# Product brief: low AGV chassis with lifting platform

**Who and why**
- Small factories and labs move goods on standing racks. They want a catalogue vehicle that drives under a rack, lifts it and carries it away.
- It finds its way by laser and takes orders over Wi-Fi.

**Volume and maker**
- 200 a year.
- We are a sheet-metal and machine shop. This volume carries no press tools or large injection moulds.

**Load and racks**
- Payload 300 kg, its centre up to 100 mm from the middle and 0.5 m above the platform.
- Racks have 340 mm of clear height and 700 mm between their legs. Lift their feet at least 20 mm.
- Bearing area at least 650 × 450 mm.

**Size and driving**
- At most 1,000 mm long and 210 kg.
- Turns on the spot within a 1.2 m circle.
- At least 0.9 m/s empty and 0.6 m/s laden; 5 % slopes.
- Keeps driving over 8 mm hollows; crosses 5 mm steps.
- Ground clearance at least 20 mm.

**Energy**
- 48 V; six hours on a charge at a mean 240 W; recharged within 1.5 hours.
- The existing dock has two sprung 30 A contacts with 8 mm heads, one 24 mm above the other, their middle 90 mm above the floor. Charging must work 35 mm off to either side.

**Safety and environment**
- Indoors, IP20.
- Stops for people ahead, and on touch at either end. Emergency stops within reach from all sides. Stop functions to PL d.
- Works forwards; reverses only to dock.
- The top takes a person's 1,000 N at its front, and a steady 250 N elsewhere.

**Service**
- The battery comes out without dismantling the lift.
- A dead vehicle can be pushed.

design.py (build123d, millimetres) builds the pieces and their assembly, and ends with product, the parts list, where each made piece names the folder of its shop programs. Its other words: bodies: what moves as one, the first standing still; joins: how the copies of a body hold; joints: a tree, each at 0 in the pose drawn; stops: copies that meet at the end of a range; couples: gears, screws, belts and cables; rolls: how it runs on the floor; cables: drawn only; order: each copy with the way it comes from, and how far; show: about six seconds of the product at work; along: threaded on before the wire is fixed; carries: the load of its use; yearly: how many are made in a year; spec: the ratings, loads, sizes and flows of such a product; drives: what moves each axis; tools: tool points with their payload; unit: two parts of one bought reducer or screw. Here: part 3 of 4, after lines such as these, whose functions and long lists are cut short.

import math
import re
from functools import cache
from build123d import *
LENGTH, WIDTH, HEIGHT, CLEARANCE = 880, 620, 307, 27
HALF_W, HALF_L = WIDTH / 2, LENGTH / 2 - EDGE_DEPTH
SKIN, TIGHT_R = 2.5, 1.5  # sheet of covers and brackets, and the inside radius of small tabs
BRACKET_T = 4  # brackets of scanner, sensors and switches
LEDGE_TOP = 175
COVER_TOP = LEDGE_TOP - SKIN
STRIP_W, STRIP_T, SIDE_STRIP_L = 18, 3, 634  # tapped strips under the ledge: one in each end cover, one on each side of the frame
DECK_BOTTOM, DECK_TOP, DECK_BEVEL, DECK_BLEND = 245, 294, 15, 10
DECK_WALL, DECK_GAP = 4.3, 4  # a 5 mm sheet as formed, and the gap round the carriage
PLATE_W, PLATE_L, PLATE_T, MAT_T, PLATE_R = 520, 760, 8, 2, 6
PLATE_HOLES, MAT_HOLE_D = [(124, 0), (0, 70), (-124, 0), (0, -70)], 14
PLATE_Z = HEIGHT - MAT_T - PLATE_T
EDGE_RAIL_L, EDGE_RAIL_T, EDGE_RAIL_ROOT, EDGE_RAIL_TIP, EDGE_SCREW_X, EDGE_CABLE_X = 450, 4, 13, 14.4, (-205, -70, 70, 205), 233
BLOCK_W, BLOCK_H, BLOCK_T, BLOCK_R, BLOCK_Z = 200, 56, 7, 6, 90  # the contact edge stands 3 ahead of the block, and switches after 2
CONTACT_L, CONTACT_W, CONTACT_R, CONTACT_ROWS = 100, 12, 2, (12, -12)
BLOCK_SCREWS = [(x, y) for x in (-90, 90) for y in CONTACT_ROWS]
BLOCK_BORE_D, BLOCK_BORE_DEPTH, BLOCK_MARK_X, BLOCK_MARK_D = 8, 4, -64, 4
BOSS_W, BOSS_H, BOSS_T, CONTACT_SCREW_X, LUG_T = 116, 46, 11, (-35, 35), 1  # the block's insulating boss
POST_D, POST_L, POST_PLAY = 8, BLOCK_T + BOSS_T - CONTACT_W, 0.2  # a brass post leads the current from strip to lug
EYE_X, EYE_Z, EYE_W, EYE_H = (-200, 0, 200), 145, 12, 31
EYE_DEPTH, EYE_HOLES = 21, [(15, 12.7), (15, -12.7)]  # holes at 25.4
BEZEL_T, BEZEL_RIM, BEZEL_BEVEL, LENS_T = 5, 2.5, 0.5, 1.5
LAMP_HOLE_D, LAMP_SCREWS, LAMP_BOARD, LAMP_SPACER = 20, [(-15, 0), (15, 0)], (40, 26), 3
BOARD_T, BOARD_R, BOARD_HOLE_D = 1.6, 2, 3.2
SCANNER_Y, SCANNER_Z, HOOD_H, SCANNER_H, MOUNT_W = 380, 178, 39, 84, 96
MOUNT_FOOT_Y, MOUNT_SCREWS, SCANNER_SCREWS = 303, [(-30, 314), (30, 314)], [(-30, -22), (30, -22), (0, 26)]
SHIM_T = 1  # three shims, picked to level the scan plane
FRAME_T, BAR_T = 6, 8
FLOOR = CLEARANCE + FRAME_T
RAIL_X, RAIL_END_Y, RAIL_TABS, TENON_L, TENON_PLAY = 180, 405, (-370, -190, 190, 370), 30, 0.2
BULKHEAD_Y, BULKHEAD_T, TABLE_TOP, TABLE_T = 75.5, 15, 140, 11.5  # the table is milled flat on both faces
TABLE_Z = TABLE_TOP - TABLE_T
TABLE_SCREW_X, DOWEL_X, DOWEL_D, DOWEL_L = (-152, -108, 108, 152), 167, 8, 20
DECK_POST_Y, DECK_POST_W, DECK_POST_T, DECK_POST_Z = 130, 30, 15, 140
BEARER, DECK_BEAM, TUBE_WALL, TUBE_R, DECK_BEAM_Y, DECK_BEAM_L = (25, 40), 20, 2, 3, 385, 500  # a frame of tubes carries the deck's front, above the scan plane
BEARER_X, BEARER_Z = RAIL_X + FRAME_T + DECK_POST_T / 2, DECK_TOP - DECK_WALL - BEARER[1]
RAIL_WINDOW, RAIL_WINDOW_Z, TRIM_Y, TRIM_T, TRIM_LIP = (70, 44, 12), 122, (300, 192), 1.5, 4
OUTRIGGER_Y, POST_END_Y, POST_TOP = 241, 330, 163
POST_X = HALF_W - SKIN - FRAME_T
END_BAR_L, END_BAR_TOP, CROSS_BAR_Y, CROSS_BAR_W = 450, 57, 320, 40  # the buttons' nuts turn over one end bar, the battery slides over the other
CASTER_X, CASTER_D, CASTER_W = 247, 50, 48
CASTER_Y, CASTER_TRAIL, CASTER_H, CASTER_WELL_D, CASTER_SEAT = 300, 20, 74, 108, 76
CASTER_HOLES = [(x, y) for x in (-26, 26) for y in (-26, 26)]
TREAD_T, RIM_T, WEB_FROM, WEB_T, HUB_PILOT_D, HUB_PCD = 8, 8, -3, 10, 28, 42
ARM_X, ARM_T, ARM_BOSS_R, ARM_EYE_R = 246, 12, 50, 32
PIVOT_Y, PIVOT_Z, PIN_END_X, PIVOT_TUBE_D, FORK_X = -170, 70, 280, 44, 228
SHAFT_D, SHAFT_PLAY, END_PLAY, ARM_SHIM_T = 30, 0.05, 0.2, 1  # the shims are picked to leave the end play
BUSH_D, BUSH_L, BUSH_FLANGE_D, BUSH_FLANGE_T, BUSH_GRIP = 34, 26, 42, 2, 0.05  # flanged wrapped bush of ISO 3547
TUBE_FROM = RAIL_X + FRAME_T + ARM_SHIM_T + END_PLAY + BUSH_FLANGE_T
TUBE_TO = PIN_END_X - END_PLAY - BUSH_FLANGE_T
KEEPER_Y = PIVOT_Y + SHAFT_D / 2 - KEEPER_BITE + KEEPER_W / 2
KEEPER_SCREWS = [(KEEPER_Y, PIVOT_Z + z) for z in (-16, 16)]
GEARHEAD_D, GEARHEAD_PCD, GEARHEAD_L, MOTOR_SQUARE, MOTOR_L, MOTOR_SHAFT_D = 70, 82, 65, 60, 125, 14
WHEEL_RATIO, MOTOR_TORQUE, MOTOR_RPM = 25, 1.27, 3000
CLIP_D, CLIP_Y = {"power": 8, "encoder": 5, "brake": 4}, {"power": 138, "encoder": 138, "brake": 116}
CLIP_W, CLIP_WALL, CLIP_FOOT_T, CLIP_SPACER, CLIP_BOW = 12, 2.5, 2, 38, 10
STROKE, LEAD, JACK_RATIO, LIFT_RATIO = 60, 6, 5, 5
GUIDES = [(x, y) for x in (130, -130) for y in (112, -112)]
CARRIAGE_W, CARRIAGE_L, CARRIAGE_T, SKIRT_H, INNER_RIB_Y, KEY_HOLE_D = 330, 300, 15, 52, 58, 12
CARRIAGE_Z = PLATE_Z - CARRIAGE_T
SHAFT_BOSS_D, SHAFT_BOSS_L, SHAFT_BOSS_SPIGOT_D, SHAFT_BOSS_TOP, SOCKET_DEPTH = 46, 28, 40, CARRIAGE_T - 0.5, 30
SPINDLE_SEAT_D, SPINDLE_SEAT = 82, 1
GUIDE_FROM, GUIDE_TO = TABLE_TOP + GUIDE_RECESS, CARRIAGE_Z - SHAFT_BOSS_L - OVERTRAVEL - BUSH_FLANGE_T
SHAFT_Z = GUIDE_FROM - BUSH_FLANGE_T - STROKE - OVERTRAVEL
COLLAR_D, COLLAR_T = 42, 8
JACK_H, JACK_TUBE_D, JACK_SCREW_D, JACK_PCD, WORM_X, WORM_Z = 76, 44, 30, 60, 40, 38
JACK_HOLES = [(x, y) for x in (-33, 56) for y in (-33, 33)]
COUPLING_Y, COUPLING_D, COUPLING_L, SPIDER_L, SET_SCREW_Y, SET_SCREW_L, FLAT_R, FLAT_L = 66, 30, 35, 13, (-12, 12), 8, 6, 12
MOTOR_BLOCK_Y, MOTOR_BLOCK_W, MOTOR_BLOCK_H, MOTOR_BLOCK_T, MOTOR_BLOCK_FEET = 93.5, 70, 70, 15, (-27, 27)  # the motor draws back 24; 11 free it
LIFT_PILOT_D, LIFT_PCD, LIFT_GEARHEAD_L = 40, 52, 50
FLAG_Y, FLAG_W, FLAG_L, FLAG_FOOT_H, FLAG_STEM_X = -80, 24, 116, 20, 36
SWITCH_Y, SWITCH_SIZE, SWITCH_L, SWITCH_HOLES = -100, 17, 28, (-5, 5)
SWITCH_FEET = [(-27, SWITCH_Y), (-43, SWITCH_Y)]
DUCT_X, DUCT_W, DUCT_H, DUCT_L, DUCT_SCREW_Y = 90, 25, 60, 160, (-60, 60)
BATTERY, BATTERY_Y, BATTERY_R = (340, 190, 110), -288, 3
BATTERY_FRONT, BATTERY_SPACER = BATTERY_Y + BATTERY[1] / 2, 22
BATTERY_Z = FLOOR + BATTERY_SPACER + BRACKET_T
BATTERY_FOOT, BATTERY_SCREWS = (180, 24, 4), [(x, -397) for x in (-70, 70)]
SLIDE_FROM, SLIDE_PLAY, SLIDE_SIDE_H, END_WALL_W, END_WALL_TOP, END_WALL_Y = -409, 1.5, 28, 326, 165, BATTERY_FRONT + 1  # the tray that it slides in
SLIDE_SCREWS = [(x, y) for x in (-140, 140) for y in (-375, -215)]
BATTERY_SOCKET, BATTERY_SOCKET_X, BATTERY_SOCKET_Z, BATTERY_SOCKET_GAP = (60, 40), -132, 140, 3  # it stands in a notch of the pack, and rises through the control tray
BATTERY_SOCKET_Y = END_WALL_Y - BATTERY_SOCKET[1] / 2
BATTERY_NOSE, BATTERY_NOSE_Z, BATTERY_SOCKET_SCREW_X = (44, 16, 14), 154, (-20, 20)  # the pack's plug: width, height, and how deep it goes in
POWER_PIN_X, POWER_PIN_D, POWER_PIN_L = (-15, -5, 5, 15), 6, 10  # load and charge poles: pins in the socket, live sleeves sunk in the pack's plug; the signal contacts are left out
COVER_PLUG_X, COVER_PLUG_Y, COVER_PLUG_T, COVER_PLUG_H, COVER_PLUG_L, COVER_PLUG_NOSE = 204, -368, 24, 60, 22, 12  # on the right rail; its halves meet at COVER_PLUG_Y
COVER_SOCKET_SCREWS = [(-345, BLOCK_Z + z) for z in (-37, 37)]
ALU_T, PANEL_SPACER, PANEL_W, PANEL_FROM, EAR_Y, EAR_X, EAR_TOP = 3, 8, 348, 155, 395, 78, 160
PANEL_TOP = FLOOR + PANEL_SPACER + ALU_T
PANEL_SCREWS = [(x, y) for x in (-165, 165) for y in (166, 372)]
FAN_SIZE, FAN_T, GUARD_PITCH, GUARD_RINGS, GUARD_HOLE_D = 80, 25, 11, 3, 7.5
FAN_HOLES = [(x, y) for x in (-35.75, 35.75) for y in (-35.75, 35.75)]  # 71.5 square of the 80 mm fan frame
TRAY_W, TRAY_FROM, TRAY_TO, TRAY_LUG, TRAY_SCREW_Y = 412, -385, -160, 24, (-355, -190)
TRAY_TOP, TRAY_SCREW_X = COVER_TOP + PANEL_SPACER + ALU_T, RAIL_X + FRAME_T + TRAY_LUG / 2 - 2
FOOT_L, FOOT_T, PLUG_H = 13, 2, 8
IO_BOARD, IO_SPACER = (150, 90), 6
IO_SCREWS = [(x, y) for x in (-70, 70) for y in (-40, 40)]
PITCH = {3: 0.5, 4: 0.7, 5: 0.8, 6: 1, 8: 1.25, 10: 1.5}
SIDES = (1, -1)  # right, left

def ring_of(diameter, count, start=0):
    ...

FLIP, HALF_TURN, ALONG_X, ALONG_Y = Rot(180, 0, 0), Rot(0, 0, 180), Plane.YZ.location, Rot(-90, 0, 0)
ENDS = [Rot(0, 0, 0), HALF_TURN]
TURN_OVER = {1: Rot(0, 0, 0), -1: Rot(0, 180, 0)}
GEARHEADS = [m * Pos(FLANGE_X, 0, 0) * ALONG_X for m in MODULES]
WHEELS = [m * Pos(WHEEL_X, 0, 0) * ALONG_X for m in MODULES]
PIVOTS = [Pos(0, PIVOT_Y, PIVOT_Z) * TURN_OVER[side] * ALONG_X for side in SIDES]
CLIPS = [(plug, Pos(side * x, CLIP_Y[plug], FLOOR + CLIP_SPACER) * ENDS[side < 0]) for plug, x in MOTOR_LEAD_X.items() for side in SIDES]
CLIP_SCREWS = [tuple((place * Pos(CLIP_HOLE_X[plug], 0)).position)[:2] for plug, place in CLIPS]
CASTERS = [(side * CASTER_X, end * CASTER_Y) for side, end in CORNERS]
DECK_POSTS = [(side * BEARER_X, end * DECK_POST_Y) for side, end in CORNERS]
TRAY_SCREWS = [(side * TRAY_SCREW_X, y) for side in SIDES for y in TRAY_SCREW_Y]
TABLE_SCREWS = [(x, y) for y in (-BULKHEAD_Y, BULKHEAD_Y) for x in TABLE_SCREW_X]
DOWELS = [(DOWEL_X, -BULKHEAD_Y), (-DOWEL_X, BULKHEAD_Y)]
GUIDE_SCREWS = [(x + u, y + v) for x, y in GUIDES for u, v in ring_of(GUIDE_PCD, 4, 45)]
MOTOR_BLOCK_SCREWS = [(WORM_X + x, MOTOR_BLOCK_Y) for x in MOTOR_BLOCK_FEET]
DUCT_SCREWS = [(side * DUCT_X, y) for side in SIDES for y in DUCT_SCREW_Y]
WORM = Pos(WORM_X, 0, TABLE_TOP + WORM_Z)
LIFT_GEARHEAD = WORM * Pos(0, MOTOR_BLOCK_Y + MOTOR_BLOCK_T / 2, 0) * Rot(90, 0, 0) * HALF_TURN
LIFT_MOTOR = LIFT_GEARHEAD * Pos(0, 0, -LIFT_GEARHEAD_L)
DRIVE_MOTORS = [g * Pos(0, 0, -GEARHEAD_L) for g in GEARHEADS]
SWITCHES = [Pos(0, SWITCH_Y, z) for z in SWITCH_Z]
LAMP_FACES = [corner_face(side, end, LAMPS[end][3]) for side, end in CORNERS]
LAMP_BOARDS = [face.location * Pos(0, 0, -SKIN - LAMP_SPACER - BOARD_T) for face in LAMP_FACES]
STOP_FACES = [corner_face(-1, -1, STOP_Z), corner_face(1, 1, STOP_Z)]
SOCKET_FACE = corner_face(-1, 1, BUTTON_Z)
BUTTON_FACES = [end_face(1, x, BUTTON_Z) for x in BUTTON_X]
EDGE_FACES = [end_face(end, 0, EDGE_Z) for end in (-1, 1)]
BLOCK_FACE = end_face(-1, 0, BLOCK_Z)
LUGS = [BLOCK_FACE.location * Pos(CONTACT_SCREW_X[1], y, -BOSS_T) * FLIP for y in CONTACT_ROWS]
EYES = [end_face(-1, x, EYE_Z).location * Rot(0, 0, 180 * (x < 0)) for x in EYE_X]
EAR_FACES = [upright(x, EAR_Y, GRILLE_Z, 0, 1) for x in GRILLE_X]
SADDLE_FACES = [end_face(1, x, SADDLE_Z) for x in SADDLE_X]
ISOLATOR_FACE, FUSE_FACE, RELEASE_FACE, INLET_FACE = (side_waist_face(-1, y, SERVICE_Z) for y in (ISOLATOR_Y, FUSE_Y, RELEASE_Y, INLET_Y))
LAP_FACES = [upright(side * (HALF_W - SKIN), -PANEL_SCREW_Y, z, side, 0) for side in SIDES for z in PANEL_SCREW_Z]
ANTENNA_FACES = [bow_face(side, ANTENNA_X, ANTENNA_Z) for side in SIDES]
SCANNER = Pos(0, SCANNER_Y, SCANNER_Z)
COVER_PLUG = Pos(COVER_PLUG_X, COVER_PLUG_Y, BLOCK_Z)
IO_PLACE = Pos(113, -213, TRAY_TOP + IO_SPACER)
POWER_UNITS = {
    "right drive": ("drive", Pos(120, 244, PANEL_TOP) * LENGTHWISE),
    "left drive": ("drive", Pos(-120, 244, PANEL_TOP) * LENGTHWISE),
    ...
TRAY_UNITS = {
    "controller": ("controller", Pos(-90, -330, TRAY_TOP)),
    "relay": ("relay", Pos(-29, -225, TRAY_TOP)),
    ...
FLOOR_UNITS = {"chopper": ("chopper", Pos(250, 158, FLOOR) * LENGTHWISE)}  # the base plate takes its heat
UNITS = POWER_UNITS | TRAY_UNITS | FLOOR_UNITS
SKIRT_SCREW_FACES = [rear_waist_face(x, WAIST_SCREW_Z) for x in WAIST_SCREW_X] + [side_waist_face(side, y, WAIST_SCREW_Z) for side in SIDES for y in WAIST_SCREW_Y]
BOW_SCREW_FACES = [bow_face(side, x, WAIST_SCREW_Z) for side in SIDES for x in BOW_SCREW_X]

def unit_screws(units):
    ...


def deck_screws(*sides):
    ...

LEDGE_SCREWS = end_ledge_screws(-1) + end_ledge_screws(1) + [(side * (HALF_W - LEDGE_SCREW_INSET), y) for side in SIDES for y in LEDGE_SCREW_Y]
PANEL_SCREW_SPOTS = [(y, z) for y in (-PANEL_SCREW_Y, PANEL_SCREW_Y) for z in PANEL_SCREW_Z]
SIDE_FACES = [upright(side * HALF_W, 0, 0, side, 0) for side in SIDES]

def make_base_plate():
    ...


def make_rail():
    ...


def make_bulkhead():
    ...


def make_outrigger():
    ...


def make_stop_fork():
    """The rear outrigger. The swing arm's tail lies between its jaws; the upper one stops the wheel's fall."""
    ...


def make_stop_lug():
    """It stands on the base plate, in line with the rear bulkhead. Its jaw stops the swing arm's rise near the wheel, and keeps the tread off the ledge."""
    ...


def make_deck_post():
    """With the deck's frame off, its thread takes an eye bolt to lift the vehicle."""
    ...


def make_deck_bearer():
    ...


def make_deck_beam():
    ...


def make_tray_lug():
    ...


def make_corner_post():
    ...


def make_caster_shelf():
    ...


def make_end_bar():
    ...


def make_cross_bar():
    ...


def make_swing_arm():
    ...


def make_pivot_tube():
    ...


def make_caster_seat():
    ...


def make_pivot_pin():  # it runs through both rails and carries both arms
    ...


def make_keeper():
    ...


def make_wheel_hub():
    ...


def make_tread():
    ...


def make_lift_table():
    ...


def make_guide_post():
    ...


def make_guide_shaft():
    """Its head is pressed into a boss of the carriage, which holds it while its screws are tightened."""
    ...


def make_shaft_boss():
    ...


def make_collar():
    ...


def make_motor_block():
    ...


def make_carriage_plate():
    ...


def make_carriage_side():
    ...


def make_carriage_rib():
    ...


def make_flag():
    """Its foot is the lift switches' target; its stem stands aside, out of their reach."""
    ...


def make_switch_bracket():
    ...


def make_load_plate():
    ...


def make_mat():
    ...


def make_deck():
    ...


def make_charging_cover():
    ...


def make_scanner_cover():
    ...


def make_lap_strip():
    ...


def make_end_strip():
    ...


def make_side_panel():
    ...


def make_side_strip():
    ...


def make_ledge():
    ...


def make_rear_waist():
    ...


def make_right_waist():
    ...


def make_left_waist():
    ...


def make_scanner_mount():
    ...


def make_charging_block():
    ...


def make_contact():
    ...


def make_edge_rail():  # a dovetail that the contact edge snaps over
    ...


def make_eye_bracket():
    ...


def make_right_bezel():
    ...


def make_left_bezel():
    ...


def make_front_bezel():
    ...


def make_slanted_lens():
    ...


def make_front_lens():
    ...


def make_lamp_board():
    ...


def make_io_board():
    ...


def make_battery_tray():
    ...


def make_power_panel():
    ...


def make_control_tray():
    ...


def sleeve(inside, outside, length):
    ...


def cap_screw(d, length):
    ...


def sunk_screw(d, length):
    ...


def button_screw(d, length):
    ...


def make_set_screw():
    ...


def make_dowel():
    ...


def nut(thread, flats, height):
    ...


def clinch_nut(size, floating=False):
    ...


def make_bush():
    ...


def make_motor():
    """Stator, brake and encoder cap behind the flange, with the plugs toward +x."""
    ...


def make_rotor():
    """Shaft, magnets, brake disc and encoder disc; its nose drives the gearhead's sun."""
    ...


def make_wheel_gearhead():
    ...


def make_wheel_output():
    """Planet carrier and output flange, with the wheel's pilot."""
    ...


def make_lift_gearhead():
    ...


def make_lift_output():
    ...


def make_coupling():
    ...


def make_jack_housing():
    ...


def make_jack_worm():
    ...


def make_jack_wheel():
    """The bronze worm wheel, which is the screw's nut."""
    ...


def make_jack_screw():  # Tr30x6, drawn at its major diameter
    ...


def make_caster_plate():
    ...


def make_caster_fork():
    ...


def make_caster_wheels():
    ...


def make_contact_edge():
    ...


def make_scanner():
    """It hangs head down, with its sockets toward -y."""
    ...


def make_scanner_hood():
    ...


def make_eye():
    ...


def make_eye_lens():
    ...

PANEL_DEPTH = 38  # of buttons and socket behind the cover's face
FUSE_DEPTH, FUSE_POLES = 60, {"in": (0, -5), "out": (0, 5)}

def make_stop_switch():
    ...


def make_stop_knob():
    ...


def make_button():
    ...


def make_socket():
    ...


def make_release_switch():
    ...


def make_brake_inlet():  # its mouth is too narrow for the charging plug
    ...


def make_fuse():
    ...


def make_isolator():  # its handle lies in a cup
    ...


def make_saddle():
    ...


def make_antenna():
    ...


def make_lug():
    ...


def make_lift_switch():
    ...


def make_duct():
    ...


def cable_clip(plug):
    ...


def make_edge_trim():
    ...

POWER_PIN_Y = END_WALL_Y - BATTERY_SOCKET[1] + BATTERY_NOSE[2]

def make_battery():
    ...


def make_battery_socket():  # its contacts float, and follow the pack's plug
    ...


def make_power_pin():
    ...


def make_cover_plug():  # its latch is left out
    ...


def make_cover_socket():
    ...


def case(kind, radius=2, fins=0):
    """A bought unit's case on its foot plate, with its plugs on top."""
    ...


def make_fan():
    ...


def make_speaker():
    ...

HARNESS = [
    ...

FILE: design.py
    (4, "blue", "io radio", "radio supply", "z233 xy"),
    # Data
    (4, "purple", "io bus", "controller io", "z247 xy"),
    (4, "purple", "controller bus", "left drive bus in", "z252 x-138 y-225 z201 y-156 z153 x-90 y156 z105 x y"),
    (4, "purple", "left drive bus out", "lift drive bus in", "z100 xy"),
    (4, "purple", "lift drive bus out", "right drive bus in", "z100 xy"),
    (4, "purple", "controller battery", "battery bus", "z242 xy"),
    (4, "purple", "controller safety", "relay bus", "z243 xy"),
    (5, "green", "controller radio", "radio lan", "z246 xy"),
    (5, "green", "scanner lan", "controller scanner", "y282 z189 x84 y-162 x-18 z252 y x"),
    (3, "black", "speaker", "controller speaker", "x-66 y297 z183 y141 x-96 y-144 x z222 y-174 z252 y"),
    (3, "black", "right antenna", "radio right", "x63 y222 x96 z189 y-165 x66 z234 x y"),
    (3, "black", "left antenna", "radio left", "z228 x87 z198 y-177 z237 x y"),
    # Stop circuit
    (5, "yellow", "scanner field", "relay scanner", "y282 z195 x84 y x30 z249 x"),
    (4, "yellow", "rear stop", "relay rear stop", "z258 xy"),
    (4, "yellow", "front stop", "relay front stop", "z135 y318 x174 y156 x84 z183 y-123 x42 y-159 z246 y x"),
    (4, "yellow", "rear edge", "cover plug edge", "y-408 xz"),
    (4, "yellow", "cover socket edge", "relay rear edge", "z132 x213y-333z168 z270 x y"),
    (4, "yellow", "front edge", "relay front edge", "y369 z108 y327 x-174 y171 z72 x90 z147 y-129 x z192 y-165 z252 y"),
    (3, "yellow", "reset", "relay reset", "y372 x57 z144 y150 x87 z180 y-156 x3 z231 y z261 x"),
    (3, "yellow", "drive contactor coil", "relay coil", "z159 y138 x93 y-135 x z216 y-168 z264 y"),
    (3, "yellow", "drive contactor mirror", "relay mirror", "z114 x51 z144 y141 x84 z177 y-120 x z213 y-162 z243 y"),
    (3, "yellow", "charge contactor mirror", "relay charge mirror", "z251 xy"),
    (3, "yellow", "socket pilot", "relay socket", "x-216 z123 y300 x-171 y186 x-84 z195 y-165 x-33 z246 y x"),
    (5, "yellow", "left drive safety", "relay left drive", "z111 x-87 z198 y x-129 z249 x"),
    (5, "yellow", "lift drive safety", "relay lift drive", "z105 x90 y177 z153 y-114 x48 z198 y z261 x"),
    (5, "yellow", "right drive safety", "relay right drive", "z108 x144 y168 z195 x90 y-222 z249 x y"),
    (4, "yellow", "left eye", "relay left eye", "y-390 z192 x-168 y-273 x-102 z261 xy"),
    (4, "yellow", "middle eye", "cover plug eye", "y-393 x130 x165y-412z x"),
    (4, "yellow", "cover socket eye", "relay middle eye", "z132 x213y-375z162 z252 x y"),
    (4, "yellow", "right eye", "relay right eye", "y-390 z189 x y-285 z252 y"),
    (4, "yellow", "release interlock", "relay release key", "x-228 z249 y-150 xy"),
    (4, "yellow", "lower switch", "relay lower switch", "y-132 z222 x-39 y-171 z255 xy"),
    (4, "yellow", "upper switch", "relay upper switch", "y-132 x30z201 y-165 z270 xy"),
    # Outputs
    (3, "grey", "rear left lamp", "io rear left lamp", "x-210 z225 y-279 x y"),
    (3, "grey", "rear right lamp", "io rear right lamp", "x228 z204 y-273 x y"),
    (3, "grey", "front left lamp", "io front left lamp", "z105 y294 x-162 z162 x126 y141 x84 y-132 x z207 y"),
    (3, "grey", "front right lamp", "io front right lamp", "x225 y324 x168 y162 x96 z177 y-138 x z207 y"),
    (3, "grey", "fan", "io fan", "x66 y282 z183 x96 y-147 x z213 y"),
]


if __name__ == "__main__":
    base_plate, rail, bulkhead, outrigger, corner_post, caster_shelf = make_base_plate(), make_rail(), make_bulkhead(), make_outrigger(), make_corner_post(), make_caster_shelf()
    end_bar, stop_fork, tray_lug, deck_bearer, lap_strip, shaft_boss = make_end_bar(), make_stop_fork(), make_tray_lug(), make_deck_bearer(), make_lap_strip(), make_shaft_boss()
    swing_arm, pivot_tube, caster_seat, wheel_hub, tread = make_swing_arm(), make_pivot_tube(), make_caster_seat(), make_wheel_hub(), make_tread()
    arm_shim, isolator_nut, saddle = sleeve(SHAFT_D + 0.1, BUSH_FLANGE_D, ARM_SHIM_T), nut(45, 50, 6), make_saddle()
    guide_post, guide_shaft, collar, carriage_side, carriage_rib = make_guide_post(), make_guide_shaft(), make_collar(), make_carriage_side(), make_carriage_rib()
    end_strip, side_panel, side_strip, contact, edge_rail, eye_bracket = make_end_strip(), make_side_panel(), make_side_strip(), make_contact(), make_edge_rail(), make_eye_bracket()
    front_bezel, slanted_lens, front_lens, lamp_board = make_front_bezel(), make_slanted_lens(), make_front_lens(), make_lamp_board()
    bush, dowel, set_screw, motor, rotor, wheel_gearhead, wheel_output = make_bush(), make_dowel(), make_set_screw(), make_motor(), make_rotor(), make_wheel_gearhead(), make_wheel_output()
    wheel_bearing, thrust_bearing, panel_nut, antenna_nut, block_nut = sleeve(40, 62, 12), sleeve(40, 60, 13), nut(22, 26, 5), nut(6, 10, 3), nut(4, 7, 3.2)
    caster_plate, caster_fork, caster_wheels, contact_edge, eye, eye_lens = make_caster_plate(), make_caster_fork(), make_caster_wheels(), make_contact_edge(), make_eye(), make_eye_lens()
    stop_switch, stop_knob, button, antenna, lug, lift_switch, duct = make_stop_switch(), make_stop_knob(), make_button(), make_antenna(), make_lug(), make_lift_switch(), make_duct()
    servo_drive, contactor, power_pin = case("drive", fins=11), case("contactor", radius=12), make_power_pin()
    panel_spacer, io_spacer, lamp_spacer = sleeve(5.3, 10, PANEL_SPACER), sleeve(3.2, 6, IO_SPACER), sleeve(3.2, 6, LAMP_SPACER)
    deck_post, battery_spacer, edge_trim, clips = make_deck_post(), sleeve(4.3, 10, BATTERY_SPACER), make_edge_trim(), {plug: cable_clip(plug) for plug in CLIP_D}
    clip_spacer, contact_post, shim, switch_washer, switch_nut = sleeve(5.3, 10, CLIP_SPACER), sleeve(5.3, POST_D, POST_L), sleeve(5.3, 10, SHIM_T), sleeve(3.2, 7, 0.5), nut(3, 5.5, 2.4)
    stop_lug = make_stop_lug()
    LENS_Z = BEZEL_T - LENS_T / 2

    assembly = Compound(children=[
        Pos(0, 0, CLEARANCE) * base_plate,  # Base plate-1
        *[Pos(side * (RAIL_X + FRAME_T / 2), 0, 0) * ALONG_X * rail for side in SIDES],  # Rail
        *[end * Pos(0, -BULKHEAD_Y, FLOOR) * bulkhead for end in ENDS],  # Bulkhead
        *[Pos(0, OUTRIGGER_Y, 0) * end * outrigger for end in ENDS],  # Outrigger
        *[Pos(0, -OUTRIGGER_Y, 0) * end * stop_fork for end in ENDS],  # Stop fork
        *[Pos(side * (RAIL_X + FRAME_T), -BULKHEAD_Y, 0) * ENDS[side < 0] * stop_lug for side in SIDES],  # Stop lug
        *[Pos(side * (POST_X + FRAME_T / 2), 0, 0) * corner_post for side in SIDES],  # Corner post
        *[Pos(side * CASTER_X, CASTER_Y, CASTER_H + BAR_T / 2) * TURN_OVER[side] * caster_shelf for side in SIDES],  # Caster shelf
        *[end * Pos(0, SKIN + BAR_T / 2 - HALF_L, FLOOR) * end_bar for end in ENDS],  # End bar
        Pos(0, CROSS_BAR_Y, COVER_TOP) * make_cross_bar(),  # Cross bar-1
        *[Pos(x, y, DECK_POST_Z) * deck_post for x, y in DECK_POSTS],  # Deck post
        *[Pos(side * (RAIL_X + FRAME_T), y, COVER_TOP) * ENDS[side < 0] * tray_lug for side in SIDES for y in TRAY_SCREW_Y],  # Tray lug
        *[end * Pos(HALF_W - SKIN, 0, COVER_TOP) * side_strip for end in ENDS],  # Side strip
        *[Pos(side * (RAIL_X + FRAME_T / 2), y, RAIL_WINDOW_Z) * ALONG_X * edge_trim for y in TRIM_Y for side in SIDES],  # Edge trim
        *[Pos(x, y, CASTER_H) * caster_plate for x, y in CASTERS],  # Caster plate
        *[Pos(x, y, CASTER_H) * HALF_TURN * caster_fork for x, y in CASTERS],  # Caster fork
        *[Pos(x, y + CASTER_TRAIL, CASTER_D / 2) * ALONG_X * caster_wheels for x, y in CASTERS],  # Caster wheels
        *[Pos(x + u, y + v, CASTER_H + BAR_T) * cap_screw(8, 16) for x, y in CASTERS for u, v in CASTER_HOLES],  # Caster screw
        PIVOTS[0] * HALF_TURN * make_pivot_pin(),  # Pivot pin-1

        Pos(RAIL_X, KEEPER_Y, PIVOT_Z) * ALONG_X * make_keeper(),  # Keeper-1
        *[Pos(RAIL_X - FRAME_T, y, z) * ALONG_X * FLIP * cap_screw(6, 12) for y, z in KEEPER_SCREWS],  # Keeper screw
        *[p * Pos(0, 0, RAIL_X + FRAME_T) * arm_shim for p in PIVOTS],  # Arm shim
        *[p * Pos(0, 0, PIN_END_X) * collar for p in PIVOTS],  # Collar
        *[p * Pos(0, 0, PIN_END_X + COLLAR_T) * sunk_screw(10, 25) for p in PIVOTS],  # Collar screw
        *[Pos(side * ARM_X, 0, 0) * ALONG_X * swing_arm for side in SIDES],  # Swing arm
        *[p * Pos(0, 0, TUBE_FROM) * pivot_tube for p in PIVOTS],  # Pivot tube
        *[Pos(x, y, CASTER_H) * caster_seat for x, y in CASTERS[:2]],  # Caster seat
        *[p * at * bush for p in PIVOTS for at in (Pos(0, 0, TUBE_FROM) * FLIP, Pos(0, 0, TUBE_TO))],  # Arm bush
        *[g * wheel_gearhead for g in GEARHEADS],  # Wheel gearhead
        *[g * Pos(0, 0, z) * wheel_bearing for g in GEARHEADS for z in (3, 19)],  # Wheel bearing
        *[g * wheel_output for g in GEARHEADS],  # Wheel output
        *[m * motor for m in DRIVE_MOTORS],  # Wheel motor
        *[m * rotor for m in DRIVE_MOTORS],  # Wheel rotor
        *[g * Pos(x, y, ARM_T) * cap_screw(5, 20) for g in GEARHEADS for x, y in ring_of(GEARHEAD_PCD, 6)],  # Gearhead screw
        *[w * wheel_hub for w in WHEELS],  # Wheel hub
        *[w * tread for w in WHEELS],  # Tread
        *[w * Pos(x, y, WEB_FROM + WEB_T) * cap_screw(6, 16) for w in WHEELS for x, y in ring_of(HUB_PCD, 6)],  # Wheel screw
        *[Pos(x, y, FLOOR) * clip_spacer for x, y in CLIP_SCREWS],  # Clip spacer
        *[place * clips[plug] for plug, place in CLIPS[:2]],  # Power clip
        *[place * clips[plug] for plug, place in CLIPS[2:4]],  # Encoder clip
        *[place * clips[plug] for plug, place in CLIPS[4:]],  # Brake clip
        *[Pos(x, y, FLOOR + CLIP_SPACER + CLIP_FOOT_T) * cap_screw(5, 45) for x, y in CLIP_SCREWS],  # Clip screw
        UNITS["chopper"][1] * case("chopper", fins=8),  # Brake chopper-1
        *[Pos(x, y, FLOOR + FOOT_T) * button_screw(4, 8) for x, y in unit_screws(FLOOR_UNITS)],  # Chopper screw
        COVER_PLUG * make_cover_socket(),  # Cover socket-1
        COVER_PLUG * make_cover_plug(),  # Cover plug-1
        *[Pos(COVER_PLUG_X - COVER_PLUG_T / 2, y, z) * ALONG_X * cap_screw(4, 12) for y, z in COVER_SOCKET_SCREWS],  # Cover socket screw
        *[Pos(x, y, FLOOR) * battery_spacer for x, y in SLIDE_SCREWS],  # Battery spacer
        Pos(0, 0, 0) * make_battery_tray(),  # Battery tray-1
        *[Pos(x, y, BATTERY_Z - BRACKET_T) * FLIP * clinch_nut(5) for x, y in BATTERY_SCREWS],  # Battery nut
        *[Pos(x, y, BATTERY_Z) * sunk_screw(4, 30) for x, y in SLIDE_SCREWS],  # Battery tray screw
        Pos(BATTERY_SOCKET_X, BATTERY_SOCKET_Y, BATTERY_SOCKET_Z) * make_battery_socket(),  # Battery socket-1
        *[Pos(BATTERY_SOCKET_X + x, POWER_PIN_Y, BATTERY_NOSE_Z) * ALONG_Y * power_pin for x in POWER_PIN_X],  # Power pin
        *[Pos(BATTERY_SOCKET_X + x, END_WALL_Y + BRACKET_T, BATTERY_NOSE_Z) * ALONG_Y * cap_screw(4, 12) for x in BATTERY_SOCKET_SCREW_X],  # Battery socket screw
        Pos(0, BATTERY_Y, BATTERY_Z) * make_battery(),  # Battery-1
        *[Pos(x, y, BATTERY_Z + BATTERY_FOOT[2]) * cap_screw(5, 12) for x, y in BATTERY_SCREWS],  # Battery screw
        *[Pos(x, y, FLOOR) * panel_spacer for x, y in PANEL_SCREWS],  # Panel spacer
        Pos(0, 0, 0) * make_power_panel(),  # Power panel-1
        *[Pos(x, y, PANEL_TOP - ALU_T) * FLIP * clinch_nut(4) for x, y in unit_screws(POWER_UNITS)],  # Unit nut
        *[face.location * Pos(x, y, -ALU_T) * FLIP * clinch_nut(4) for face in EAR_FACES for x, y in FAN_HOLES],  # Fan nut
        *[Pos(x, y, PANEL_TOP) * cap_screw(5, 16) for x, y in PANEL_SCREWS],  # Panel screw
        *[UNITS[f"{name} drive"][1] * servo_drive for name in ("right", "left", "lift")],  # Servo drive
        UNITS["converter"][1] * case("converter", fins=11),  # Converter-1
        UNITS["distributor"][1] * case("distributor"),  # Distribution block-1
        *[UNITS[f"{name} contactor"][1] * contactor for name in ("drive", "charge")],  # Contactor
        *[Pos(x, y, PANEL_TOP + FOOT_T) * button_screw(4, 8) for x, y in unit_screws(POWER_UNITS)],  # Unit screw
        EAR_FACES[0].location * make_fan(),  # Fan-1
        EAR_FACES[1].location * make_speaker(),  # Speaker-1
        *[face.location * Pos(x, y, FAN_T) * button_screw(4, 30) for face in EAR_FACES for x, y in FAN_HOLES],  # Fan screw
        Pos(0, 0, 0) * make_control_tray(),  # Control tray-1
        *[Pos(x, y, TRAY_TOP - ALU_T) * FLIP * clinch_nut(4) for x, y in unit_screws(TRAY_UNITS)],  # Unit nut
        *[IO_PLACE * Pos(x, y, -IO_SPACER - ALU_T) * FLIP * clinch_nut(3) for x, y in IO_SCREWS],  # Board nut
        UNITS["controller"][1] * case("controller", fins=11),  # Controller-1
        UNITS["relay"][1] * case("relay"),  # Safety relay-1
        UNITS["radio"][1] * case("radio"),  # Radio-1
        UNITS["sense fuse"][1] * case("fuse"),  # Sense fuse-1
        *[Pos(x, y, TRAY_TOP + FOOT_T) * button_screw(4, 8) for x, y in unit_screws(TRAY_UNITS)],  # Unit screw
        *[IO_PLACE * Pos(x, y, -IO_SPACER) * io_spacer for x, y in IO_SCREWS],  # Board spacer
        IO_PLACE * make_io_board(),  # IO board-1
        *[IO_PLACE * Pos(x, y, BOARD_T) * button_screw(3, 12) for x, y in IO_SCREWS],  # Board screw
        *[Pos(x, y, COVER_TOP) * panel_spacer for x, y in TRAY_SCREWS],  # Panel spacer
        *[Pos(x, y, TRAY_TOP) * cap_screw(5, 20) for x, y in TRAY_SCREWS],  # Tray screw
        *[Pos(x, y, TABLE_Z - DOWEL_L / 2) * dowel for x, y in DOWELS],  # Dowel
        Pos(0, 0, TABLE_Z) * make_lift_table(),  # Lift table-1
        *[Pos(x, y, TABLE_TOP) * cap_screw(6, 25) for x, y in TABLE_SCREWS],  # Table screw
        *[Pos(x, y, TABLE_TOP) * guide_post for x, y in GUIDES],  # Guide post
        *[Pos(x, y, 0) * at * bush for x, y in GUIDES for at in (Pos(0, 0, GUIDE_FROM) * FLIP, Pos(0, 0, GUIDE_TO))],  # Guide bush
        *[Pos(x, y, TABLE_Z) * FLIP * cap_screw(6, 25) for x, y in GUIDE_SCREWS],  # Post screw
        Pos(0, 0, TABLE_TOP) * make_jack_housing(),  # Jack housing-1
        *[Pos(0, 0, TABLE_TOP + z) * thrust_bearing for z in (12, 51)],  # Jack bearing
        Pos(0, 0, TABLE_TOP) * make_jack_wheel(),  # Jack wheel-1
        WORM * ALONG_Y * make_jack_worm(),  # Jack worm-1
        Pos(0, 0, CARRIAGE_Z + SPINDLE_SEAT) * make_jack_screw(),  # Jack spindle-1
        *[Pos(x, y, TABLE_Z) * FLIP * cap_screw(8, 25) for x, y in JACK_HOLES],  # Jack screw
        WORM * Pos(0, COUPLING_Y, 0) * ALONG_Y * make_coupling(),  # Coupling-1
        *[WORM * Pos(0, COUPLING_Y + y, FLAT_R + SET_SCREW_L) * set_screw for y in SET_SCREW_Y],  # Set screw
        Pos(WORM_X, MOTOR_BLOCK_Y, TABLE_TOP) * make_motor_block(),  # Motor block-1
        *[Pos(x, y, TABLE_TOP + MOTOR_BLOCK_H) * cap_screw(6, 80) for x, y in MOTOR_BLOCK_SCREWS],  # Motor block screw
        LIFT_GEARHEAD * make_lift_gearhead(),  # Lift gearhead-1
        LIFT_GEARHEAD * make_lift_output(),  # Lift output-1
        LIFT_MOTOR * motor,  # Lift motor-1
        LIFT_MOTOR * rotor,  # Lift rotor-1
        *[LIFT_GEARHEAD * Pos(x, y, MOTOR_BLOCK_T) * cap_screw(5, 25) for x, y in ring_of(LIFT_PCD, 4, 45)],  # Lift gearhead screw
        Pos(0, SWITCH_Y, TABLE_TOP) * make_switch_bracket(),  # Switch bracket-1
        *[Pos(x, y, TABLE_TOP + BRACKET_T) * cap_screw(5, 12) for x, y in SWITCH_FEET],  # Bracket screw
        *[place * lift_switch for place in SWITCHES],  # Lift switch
        *[place * Pos(SWITCH_SIZE / 2, 0, h) * ALONG_X * cap_screw(3, 25) for place in SWITCHES for h in SWITCH_HOLES],  # Switch screw
        *[place * Pos(-SWITCH_SIZE / 2 - BRACKET_T, 0, h) * ALONG_X * FLIP * switch_washer for place in SWITCHES for h in SWITCH_HOLES],  # Switch washer
        *[place * Pos(-SWITCH_SIZE / 2 - BRACKET_T - 0.5, 0, h) * ALONG_X * FLIP * switch_nut for place in SWITCHES for h in SWITCH_HOLES],  # Switch nut
        *[Pos(side * DUCT_X, 0, TABLE_TOP) * duct for side in SIDES],  # Cable duct
        *[Pos(x, y, TABLE_TOP + 1.5) * button_screw(4, 6) for x, y in DUCT_SCREWS],  # Duct screw
        *[Pos(x, y, SHAFT_Z) * guide_shaft for x, y in GUIDES],  # Guide shaft
        *[Pos(x, y, SHAFT_Z) * FLIP * collar for x, y in GUIDES],  # Collar
        *[Pos(x, y, SHAFT_Z - COLLAR_T) * FLIP * sunk_screw(10, 25) for x, y in GUIDES],  # Collar screw
        Pos(0, 0, CARRIAGE_Z) * make_carriage_plate(),  # Carriage plate-1
        *[Pos(side * (CARRIAGE_W - FRAME_T) / 2, 0, CARRIAGE_Z) * carriage_side for side in SIDES],  # Carriage side
        *[Pos(0, end * y, CARRIAGE_Z) * carriage_rib for y in (INNER_RIB_Y, (CARRIAGE_L - FRAME_T) / 2) for end in (-1, 1)],  # Carriage rib
        Pos(0, FLAG_Y, CARRIAGE_Z) * make_flag(),  # Flag-1
        *[Pos(x, y, CARRIAGE_Z) * shaft_boss for x, y in GUIDES],  # Shaft boss
        *[Pos(x, y, CARRIAGE_Z + SHAFT_BOSS_TOP) * sunk_screw(10, 30) for x, y in GUIDES],  # Shaft screw
        *[Pos(x, y, PLATE_Z) * sunk_screw(8, 25) for x, y in ring_of(JACK_PCD, 4, 45)],  # Spindle screw
        Pos(0, 0, PLATE_Z) * make_load_plate(),  # Load plate-1
        Pos(0, 0, PLATE_Z + PLATE_T) * make_mat(),  # Mat-1
        *[Pos(x, y, PLATE_Z + PLATE_T) * sunk_screw(6, 20) for x, y in PLATE_HOLES],  # Plate screw
        Pos(0, 0, 0) * make_charging_cover(),  # Charging cover-1
        Pos(0, 0, 0) * make_scanner_cover(),  # Scanner cover-1
        *[end * Pos(0, 0, COVER_TOP) * end_strip for end in ENDS],  # End strip
        *[Pos(side * (HALF_W - SKIN - STRIP_T / 2), 0, 0) * lap_strip for side in SIDES],  # Lap strip
        *[face.offset(-STRIP_T).location * FLIP * clinch_nut(3, floating=True) for face in LAP_FACES],  # Lap nut
        *[face.offset(-SKIN).location * saddle for face in SADDLE_FACES],  # Cable saddle
        *[face.location * sunk_screw(3, 8) for face in SADDLE_FACES],  # Saddle screw
        *[place * eye_bracket for place in EYES],  # Sensor bracket
        *[place * eye for place in EYES],  # Photo sensor
        *[place * eye_lens for place in EYES],  # Sensor lens
        *[place * Pos(-EYE_W / 2, y, -depth) * Rot(0, -90, 0) * cap_screw(3, 16) for place in EYES for depth, y in EYE_HOLES],  # Sensor screw
        BLOCK_FACE.location * make_charging_block(),  # Charging block-1
        *[BLOCK_FACE.location * Pos(0, y, BLOCK_T) * contact for y in CONTACT_ROWS],  # Contact strip
        *[place * FLIP * contact_post for place in LUGS],  # Contact post
        *[place * lug for place in LUGS],  # Cable lug
        *[BLOCK_FACE.location * Pos(x, y, -BOSS_T - LUG_T * (x > 0)) * FLIP * cap_screw(5, 12) for x in CONTACT_SCREW_X for y in CONTACT_ROWS],  # Contact screw
        *[BLOCK_FACE.location * Pos(x, y, BLOCK_T - BLOCK_BORE_DEPTH) * cap_screw(4, 10) for x, y in BLOCK_SCREWS],  # Block screw
        *[BLOCK_FACE.location * Pos(x, y, -SKIN) * FLIP * block_nut for x, y in BLOCK_SCREWS],  # Block nut
        LAMP_FACES[0].location * make_right_bezel(),  # Right bezel-1
        LAMP_FACES[1].location * make_left_bezel(),  # Left bezel-1
        *[face.location * front_bezel for face in LAMP_FACES[2:]],  # Front bezel
        *[face.location * Pos(0, 0, LENS_Z) * TURN_OVER[side] * slanted_lens for face, side in zip(LAMP_FACES, SIDES)],  # Slanted lens
        *[face.location * Pos(0, 0, LENS_Z) * front_lens for face in LAMP_FACES[2:]],  # Front lens
        *[place * Pos(x, y, BOARD_T) * lamp_spacer for place in LAMP_BOARDS for x, y in LAMP_SCREWS],  # Lamp spacer
        *[place * lamp_board for place in LAMP_BOARDS],  # Lamp board
        *[place * Pos(x, y, 0) * FLIP * button_screw(3, 10) for place in LAMP_BOARDS for x, y in LAMP_SCREWS],  # Lamp screw
        *[face.location * stop_switch for face in STOP_FACES],  # Stop switch
        *[face.location * stop_knob for face in STOP_FACES],  # Stop knob
        BUTTON_FACES[0].location * button,  # Power button-1
        BUTTON_FACES[1].location * button,  # Reset button-1
        SOCKET_FACE.location * make_socket(),  # Charging socket-1
        *[face.offset(-SKIN).location * FLIP * panel_nut for face in (*STOP_FACES, *BUTTON_FACES, SOCKET_FACE)],  # Panel nut
        *[face.location * edge_rail for face in EDGE_FACES],  # Edge rail
        *[face.location * Pos(x, 0, EDGE_RAIL_T) * sunk_screw(4, 12) for face in EDGE_FACES for x in EDGE_SCREW_X],  # Edge screw
        *[face.location * contact_edge for face in EDGE_FACES],  # Contact edge
        *[face.location * side_panel for face in SIDE_FACES],  # Side panel
        *[face.location * Pos(y, z) * sunk_screw(3, 8) for face in SIDE_FACES for y, z in PANEL_SCREW_SPOTS],  # Side screw
        Pos(0, 0, 0) * make_ledge(),  # Ledge-1
        *[face.offset(-2 * SKIN).location * FLIP * clinch_nut(3) for face in SKIRT_SCREW_FACES],  # Waist nut
        *[face.offset(-2 * SKIN).location * FLIP * clinch_nut(5) for face in BOW_SCREW_FACES],  # Bow nut
        *[Pos(x, y, LEDGE_TOP) * sunk_screw(3, 6) for x, y in LEDGE_SCREWS],  # Ledge screw
        Pos(0, 0, 0) * make_scanner_mount(),  # Scanner mount-1
        *[Pos(x, y, COVER_TOP + BRACKET_T) * cap_screw(5, 12) for x, y in MOUNT_SCREWS],  # Mount screw
        SCANNER * make_scanner(),  # Scanner-1
        SCANNER * make_scanner_hood(),  # Scanner hood-1
        *[SCANNER * Pos(x, y, SCANNER_H) * shim for x, y in SCANNER_SCREWS],  # Scanner shim
        *[SCANNER * Pos(x, y, SCANNER_H + SHIM_T + BRACKET_T) * cap_screw(5, 12) for x, y in SCANNER_SCREWS],  # Scanner screw
        Pos(0, 0, 0) * make_rear_waist(),  # Rear waist-1
        Pos(0, 0, 0) * make_right_waist(),  # Right waist-1
        Pos(0, 0, 0) * make_left_waist(),  # Left waist-1
        *[Pos(x, y, DECK_TOP - DECK_WALL - SKIN) * FLIP * clinch_nut(4) for x, y in deck_screws(0, *SIDES)],  # Deck nut
        *[face.location * sunk_screw(3, 8) for face in SKIRT_SCREW_FACES],  # Waist screw
        *[face.location * button_screw(5, 8) for face in BOW_SCREW_FACES],  # Bow screw
        *[face.location * antenna for face in ANTENNA_FACES],  # Antenna
        *[face.offset(-SKIN).location * FLIP * antenna_nut for face in ANTENNA_FACES],  # Antenna nut
        ISOLATOR_FACE.location * make_isolator(),  # Isolator-1
        ISOLATOR_FACE.offset(-SKIN).location * FLIP * isolator_nut,  # Isolator nut-1
        FUSE_FACE.location * make_fuse(),  # Fuse-1
        RELEASE_FACE.location * make_release_switch(),  # Brake release switch-1
        INLET_FACE.location * make_brake_inlet(),  # Brake inlet-1
        *[face.offset(-SKIN).location * FLIP * panel_nut for face in (FUSE_FACE, RELEASE_FACE, INLET_FACE)],  # Panel nut
        *[Pos(side * BEARER_X, 0, BEARER_Z + BEARER[1] / 2) * deck_bearer for side in SIDES],  # Deck bearer
        Pos(0, DECK_BEAM_Y, DECK_TOP - DECK_WALL - DECK_BEAM / 2) * make_deck_beam(),  # Deck beam-1
        *[Pos(x, y, BEARER_Z + TUBE_WALL) * cap_screw(8, 16) for x, y in DECK_POSTS],  # Bearer screw
        Pos(0, 0, DECK_BOTTOM) * make_deck(),  # Deck-1
        *[Pos(x, y, DECK_TOP) * sunk_screw(4, 10) for x, y in deck_screws(0, *SIDES)],  # Deck screw
    ])


# ---------------------------------------------------------------- the product

S235, DC01, FREE_CUTTING, ALU_SHEET, ALU = "mild steel S235", "steel DC01", "free-cutting steel 11SMnPb30", "aluminium 5052-H32", "aluminium 6061-T6"
WHITE, BLACK, GREY, ZINC = "#f4f4f4 paint", "#1c1c1c paint", "#3b3b3c paint", "zinc steel"
X, Y, Z = [1, 0, 0], [0, 1, 0], [0, 0, 1]
BELOW = [0, 0, -1]
HANDS = ("right", "left")


def made(material, finish, *names, **more):
    return {name: {"folder": name.lower().replace(" ", "_"), "material": material, "finish": finish, **more} for name in names}


def standard(size, *names, **more):
    return {name: {"bought": size, **more} for name in names}


def bought(what, material, finish, grams, threads=()):
    return {"bought": what, "material": material, "finish": finish, "grams": grams, **({"threads": list(threads)} if threads else {})}


def thread(d, start, end, male=False, pitch=None):
    return {"male": male, "d": d, "pitch": pitch or PITCH[d], "from": list(start), "to": list(end)}


def taps(d, spots, z0, z1):
    return [thread(d, (x, y, z0), (x, y, z1)) for x, y in spots]


def copies(name, count, batch=0):
    """The names of a piece's first count copies, or of a later batch of as many."""
    return [f"{name}-{batch * count + k + 1}" for k in range(count)]


def each(number, *names):
    return [f"{name}-{number}" for name in names]


def put(what, way=Z, travel=40):
    return {"put": [what] if isinstance(what, str) else what, "from": [round(v, 4) for v in way], "travel": travel}


def first(*what):
    return {"put": list(what)}


def group(name, *steps):
    return {"group": name, "steps": list(steps)}


def hinge(name, on, at, axis, **more):
    return {"name": name, "type": "hinge", "on": on, "moves": name, "at": list(at), "axis": axis, **more}


WHEEL_UNIT = "servo gearmotor 48 V 400 W with 24 V brake, 17-bit encoder and planetary gearbox 25:1, flange output"
LIFT_UNIT = "servo gearmotor 48 V 400 W with 24 V brake, absolute encoder and planetary gearbox 5:1"
JACK_UNIT = "screw jack 25 kN, worm gearbox 5:1 with self-locking lead screw Tr30x6"
CASTER_UNIT = "twin-wheel swivel castor 50 mm, polyurethane, 200 kg"
SCANNER_UNIT = "safety laser scanner 270 degrees with switched field sets, 24 V 5 W, Ethernet"
EYE_UNIT = "photoelectric sensor 24 V PNP"
STOP_UNIT = "emergency stop switch 22 mm, two NC contacts, 24 V 3 A"
DRAWER_SOCKET = "floating drawer socket 60 V 75 A, touch-proof, four power and six signal contacts"
COVER_CONNECTOR = "keyed, latching connector 60 V 50 A, touch-proof, two power and eight signal contacts"
PANEL_THREAD = [thread(22, (0, 0, 0), (0, 0, -14), True, 1)]


def frame_steps():
    return [
        first("Base plate-1"),
        put(copies("Rail", 2)),
        put(copies("Bulkhead", 2), Z, 150),
        put(copies("Outrigger", 2) + copies("Stop fork", 2) + copies("Stop lug", 2), Z, 150),
        put(copies("Corner post", 2), Z, 150),
        put(copies("Caster shelf", 2), Z, 120),
        put(copies("End bar", 2), Z, 60),
        put("Cross bar-1"),
        put(copies("Deck post", 4) + copies("Tray lug", 4) + copies("Side strip", 2)),
        {"put": copies("Edge trim", 4), "in_place": "wound"},  # a strip, pressed onto the window's edge all round after coating
        put("Pivot pin-1", X, 600),
        put("Keeper-1", Y, 30),
        put(copies("Keeper screw", 2), [-1, 0, 0], 15),
    ]


def caster_steps():
    return [*[put(each(k, "Caster plate", "Caster fork", "Caster wheels"), BELOW, 80) for k in range(1, 5)], put(copies("Caster screw", 16), Z, 20)]


def drive_steps(k):
    """One side: the module that slides onto the pin, and the collar that keeps it there."""
    n, out, back = k + 1, [SIDES[k], 0, 0], [-SIDES[k], 0, 0]
    return [
        put(f"Arm shim-{n}", out, 130),
        group(f"wheel {n}", first(f"Wheel hub-{n}"), {"put": [f"Tread-{n}"], "in_place": "poured"}),  # injected round the hub in its mould
        group(
            f"module {n}",
            first(f"Swing arm-{n}"),
            put(f"Pivot tube-{n}", back, 100),
            put(f"Caster seat-{n}", BELOW, 20),
            put(f"Arm bush-{2 * k + 1}", back, 30),
            put(f"Arm bush-{2 * k + 2}", out, 30),
            put(each(n, "Wheel gearhead", "Wheel output", "Wheel motor", "Wheel rotor") + copies("Wheel bearing", 2, k), back, 60),
            put(copies("Gearhead screw", 6, k), out, 25),
            put(f"@wheel {n}", out, 40),
            put(copies("Wheel screw", 6, k), out, 30),
        ),
        put(f"@module {n}", out, 270),
        put(f"Collar-{n}", out, 30),
        put(f"Collar screw-{n}", out, 30),
    ]


def power_steps():
    return [
        put(copies("Clip spacer", 6)),
        put(copies("Power clip", 2) + copies("Encoder clip", 2) + copies("Brake clip", 2)),
        put(copies("Clip screw", 6), Z, 50),
        put("Brake chopper-1", Z, 150),
        put(copies("Chopper screw", 2), Z, 10),
        {"put": ["Cover socket-1"], "path": [[0, -40, 0], [0, 0, 130]]},
        put(copies("Cover socket screw", 2), X, 15),
        put(copies("Battery spacer", 4), Z, 20),
        group("battery tray", first("Battery tray-1"), put(copies("Battery nut", 2), BELOW, 10), put(["Battery socket-1", *copies("Power pin", 4)], [0, -1, 0], 20), put(copies("Battery socket screw", 2), Y, 15)),
        put("@battery tray", Z, 150),
        put(copies("Battery tray screw", 4), Z, 35),
        put(copies("Panel spacer", 4), Z, 20),
        group(
            "power panel",
            first("Power panel-1"),
            put(copies("Unit nut", 12), BELOW, 10),
            put(copies("Fan nut", 8), [0, -1, 0], 10),
            put(copies("Servo drive", 3) + each(1, "Converter", "Distribution block", "Contactor"), Z, 130),
            put(copies("Unit screw", 12), Z, 10),
            put(["Fan-1", "Speaker-1"], Y),
            put(copies("Fan screw", 8), Y),
        ),
        {"put": ["@power panel"], "path": [[0, 0, 25], [0, 290, 0]]},
        put(copies("Panel screw", 4), Z, 20),
    ]


def lift_steps():
    """The lift is built whole on the bench. The posts' screws are tightened last, once the stroke has been run by hand."""
    return [
        put(copies("Dowel", 2), Z, 15),
        *[group(f"post {k + 1}", first(f"Guide post-{k + 1}"), put(f"Guide bush-{2 * k + 1}", BELOW, 40), put(f"Guide bush-{2 * k + 2}", Z, 30)) for k in range(4)],
        group("lift gearmotor", first("Motor block-1"), put(each(1, "Lift gearhead", "Lift output", "Lift motor", "Lift rotor"), Y, 50), put(copies("Lift gearhead screw", 4), [0, -1, 0], 30)),
        group("switches", first("Switch bracket-1"), put(copies("Lift switch", 2), X, 20), put(copies("Switch screw", 4), X, 30),
              *[put(copies(name, 4), [-1, 0, 0], 10) for name in ("Switch washer", "Switch nut")]),
        group(
            "carriage",
            first("Carriage plate-1"),
            put(copies("Shaft boss", 4), BELOW, 20),
            put("Flag-1", BELOW, 20),
            put(copies("Carriage side", 2), BELOW, 20),
            put(copies("Carriage rib", 4), BELOW, 60),
            put(copies("Guide shaft", 4), BELOW, 60),
            put(copies("Shaft screw", 4), Z, 35),
        ),
        group(
            "lift",
            first("Lift table-1"),
            *[put(f"@post {k}", Z, 20) for k in range(1, 5)],
            put(copies("Post screw", 16), BELOW, 30),
            put(each(1, "Jack housing", "Jack wheel", "Jack worm", "Jack spindle") + copies("Jack bearing", 2), Z, 80),
            put(copies("Jack screw", 4), BELOW, 30),
            put("Coupling-1", Y, 30),
            put("@lift gearmotor", Y, 60),
            put(copies("Motor block screw", 2), Z, 80),
            put(copies("Set screw", 2), Z, 15),
            put("@switches", Z, 20),
            put(copies("Bracket screw", 2), Z, 15),
            put(copies("Cable duct", 2), Z, 150),
            put(copies("Duct screw", 4), Z, 10),
            put("@carriage", Z, 200),
            put(copies("Spindle screw", 4), Z, 30),
            put(copies("Collar", 6)[2:], BELOW, 15),
            put(copies("Collar screw", 6)[2:], BELOW, 30),
        ),
        put("@lift", Z, 250),
        put(copies("Table screw", 8), Z, 180),
    ]


TRAY_NUTS = copies("Unit nut", 22)[12:] + copies("Board nut", 4)


def control_steps():
    return [
        group(
            "controls",
            first("Control tray-1"),
            put(TRAY_NUTS, BELOW, 10),
            put(each(1, "Controller", "Safety relay", "Radio", "Sense fuse") + ["Contactor-2"]),
            put(copies("Unit screw", 22)[12:], Z, 10),
            put(copies("Board spacer", 4), Z, 10),
            put("IO board-1", Z, 60),
            put(copies("Board screw", 4), Z, 15),
        ),
        put(copies("Panel spacer", 4, 1), Z, 20),
        put("@controls", Z, 150),
        put(copies("Tray screw", 4), Z, 25),
        put("Battery-1", [0, -1, 0], 270),
        put(copies("Battery screw", 2), Z, 15),
    ]


BEZELS = ["Right bezel-1", "Left bezel-1", "Front bezel-1", "Front bezel-2"]
LENSES = copies("Slanted lens", 2) + copies("Front lens", 2)
DECK_NUTS = {"Rear waist": copies("Deck nut", 2), "Right waist": copies("Deck nut", 6)[2:], "Left waist": copies("Deck nut", 10)[6:]}
CLINCHED = {
    "Power panel-1": copies("Unit nut", 12) + copies("Fan nut", 8),
    "Control tray-1": TRAY_NUTS,
    "Battery tray-1": copies("Battery nut", 2),
    "Ledge-1": copies("Waist nut", 6) + copies("Bow nut", 4),
    **{f"Lap strip-{k + 1}": copies("Lap nut", 3, k) for k in range(2)},
    **{f"{name}-1": nuts for name, nuts in DECK_NUTS.items()},
}


def lamp_steps(k):
    out = LAMP_FACES[k].z_dir
    return [put(BEZELS[k], out, 10), put(copies("Lamp spacer", 2, k), -out, 10), put(f"Lamp board-{k + 1}", -out, 10), put(copies("Lamp screw", 2, k), -out, 12), put(LENSES[k], out, 10)]


def panel_steps(what, face, nut_number, depth=PANEL_DEPTH):
    return [put(what, face.z_dir, depth + 7), put(f"Panel nut-{nut_number}", -face.z_dir, depth + 2)]

def waist_steps(name):
    fittings = [
        put("Isolator-1", ISOLATOR_FACE.z_dir, 55),
        put("Isolator nut-1", -ISOLATOR_FACE.z_dir, 50),
        *panel_steps("Fuse-1", FUSE_FACE, 6, FUSE_DEPTH),
        *panel_steps("Brake release switch-1", RELEASE_FACE, 7),
        *panel_steps("Brake inlet-1", INLET_FACE, 8),
    ]
    return [group(name.lower(), first(f"{name}-1"), put(DECK_NUTS[name], BELOW, 10), *(fittings if name == "Left waist" else [])), put(f"@{name.lower()}", Z, 130)]


def cover_steps():
    rear = [0, -1, 0]
    return [
        group("charging block", first("Charging block-1"), put(copies("Contact strip", 2), rear, 20), put(copies("Contact screw", 2), Y, 15)),
        group(
            "charging end",
            first("Charging cover-1"),
            put(copies("Sensor bracket", 3), Y, 20),
            put("End strip-1", Z, 10),
            *[put(f"Lap strip-{k + 1}", [-side, 0, 0], 10) for k, side in enumerate(SIDES)],
            *[put(copies("Lap nut", 3, k), [-side, 0, 0], 10) for k, side in enumerate(SIDES)],
            put("@charging block", rear, 30),
            put(copies("Block screw", 4), rear, 15),
            put(copies("Block nut", 4), Y, 10),
            put(copies("Contact post", 2), Y, 10),
            put(copies("Cable lug", 2), Y, 10),
            put(copies("Contact screw", 2, 1), Y, 15),
            *[put(each(k, "Photo sensor", "Sensor lens"), Y, 30) for k in (1, 2, 3)],
            *[put(copies("Sensor screw", 2, k), [1 if x < 0 else -1, 0, 0], 20) for k, x in enumerate(EYE_X)],
            *lamp_steps(0),
            *lamp_steps(1),
            *panel_steps(each(1, "Stop switch", "Stop knob"), STOP_FACES[0], 1),
        ),
        put("@charging end", rear, 120),
        {"put": ["Cover plug-1"], "path": [[0, -15, 0], [25, 0, 0], [0, 0, 200]]},
        group(
            "scanner end",
            first("Scanner cover-1"),
            put("End strip-2", Z, 10),
            put(copies("Cable saddle", 2), rear, 10),
            put(copies("Saddle screw", 2), Y, 12),
            *lamp_steps(2),
            *lamp_steps(3),
            *panel_steps(each(2, "Stop switch", "Stop knob"), STOP_FACES[1], 2),
            *panel_steps("Power button-1", BUTTON_FACES[0], 3),
            *panel_steps("Reset button-1", BUTTON_FACES[1], 4),
            *panel_steps("Charging socket-1", SOCKET_FACE, 5),
        ),
        put("@scanner end", Y, 120),
        *[step for k, out in enumerate((rear, Y)) for step in (put(f"Edge rail-{k + 1}", out, 20), put(copies("Edge screw", 4, k), out, 15))],
        group("ledge", first("Ledge-1"), *[put(f"{name}-{k + 1}", -face.z_dir, 10) for name, faces in (("Waist nut", SKIRT_SCREW_FACES), ("Bow nut", BOW_SCREW_FACES)) for k, face in enumerate(faces)]),
        put("@ledge", Z, 130),
        put(copies("Ledge screw", len(LEDGE_SCREWS)), Z, 10),  # the edge rails' screws are tightened after these, while they still lie open
        *[put(f"Contact edge-{k + 1}", out, 20) for k, out in enumerate((rear, Y))],
        *[step for k, face in enumerate(SIDE_FACES) for step in (put(f"Side panel-{k + 1}", face.z_dir, 30), put(copies("Side screw", 6, k), face.z_dir, 12))],
        group("scanner", first(*each(1, "Scanner", "Scanner hood")), put(copies("Scanner shim", 3), Z, 10), put("Scanner mount-1", Z, 100), put(copies("Scanner screw", 3), Z, 15)),
        put("@scanner", Z, 130),
        put(copies("Mount screw", 2), Z, 15),
        *[step for name in DECK_NUTS for step in waist_steps(name)],
        *[put(f"Waist screw-{k + 1}", face.z_dir, 10) for k, face in enumerate(SKIRT_SCREW_FACES)],
        *[put(f"Bow screw-{k + 1}", face.z_dir, 12) for k, face in enumerate(BOW_SCREW_FACES)],
        *[step for k, face in enumerate(ANTENNA_FACES) for step in (put(f"Antenna-{k + 1}", face.z_dir, 15), put(f"Antenna nut-{k + 1}", -face.z_dir, 10))],
        group("deck frame", first("Deck beam-1"), put(copies("Deck bearer", 2), rear, 20)),
        put("@deck frame", Z, 60),
        put(copies("Bearer screw", 4), Z, 60),
        put("Deck-1", Z, 60),
        put(copies("Deck screw", 10), Z, 12),
        put("Load plate-1", Z, 20),
        put("Mat-1", Z, 20),
        put(copies("Plate screw", 4), Z, 25),
    ]


GEAR_EFFICIENCY, JACK_EFFICIENCY = 0.92, 0.25
WHEEL_GAIN = WHEEL_RATIO * GEAR_EFFICIENCY
LIFT_GAIN = LIFT_RATIO * GEAR_EFFICIENCY * JACK_RATIO * JACK_EFFICIENCY * 2 * math.pi / (LEAD / 1000)  # newtons for each newton metre
PAYLOAD = 300
COVER_LOAD = 250  # the deck is a cover: the steady force that IEC 62368-1 asks of an enclosure
STEP_LOAD = 1000  # a person on the deck's front, which its frame carries

product = {
    "name": "AGV chassis with lift platform, 300 kg",
    "yearly": 200,
    "pieces": {
        **made(S235, GREY, "Base plate", "Rail", "Bulkhead", "Outrigger", "Stop fork", "Corner post", "Caster shelf", "End bar", "Cross bar", "Deck post", "Tray lug", "Side strip"),
        **made(S235, GREY, "Swing arm", "Pivot tube", "Caster seat", "Carriage plate", "Carriage side", "Carriage rib", "Shaft boss", "Flag", "Load plate", "Deck bearer", "Deck beam"),
        **made(S235, "blackened steel", "Lift table", "Motor block"),
        **made("steel C45", "blackened steel", "Pivot pin", "Wheel hub"),
        **made("steel C45", "chrome", "Guide shaft"),
        **made(FREE_CUTTING, "blackened steel", "Guide post"),
        **made(S235, ZINC, "Collar", "Keeper", "Switch bracket", "Battery tray"),
        **made("TPU", "#262626 plastic", "Tread"),
        **made("rubber NBR", "#3b3b3c rubber", "Mat"),
        **made(DC01, WHITE, "Charging cover", "Scanner cover", "End strip", "Lap strip", "Side panel", "Ledge"),
        **made(S235, WHITE, "Sensor bracket"),
        **made(S235, BLACK, "Scanner mount"),
        **made(DC01, BLACK, "Rear waist", "Right waist", "Left waist"),
        **made(ALU_SHEET, "aluminium", "Power panel", "Control tray"),
        **made(ALU, "aluminium", "Right bezel", "Left bezel", "Front bezel"),
        **made("aluminium 6063-T6", "aluminium", "Edge rail"),
        **made("ABS", "#f4f4f4 plastic", "Deck"),
        **made("acetal (POM)", "#202020 plastic", "Charging block"),
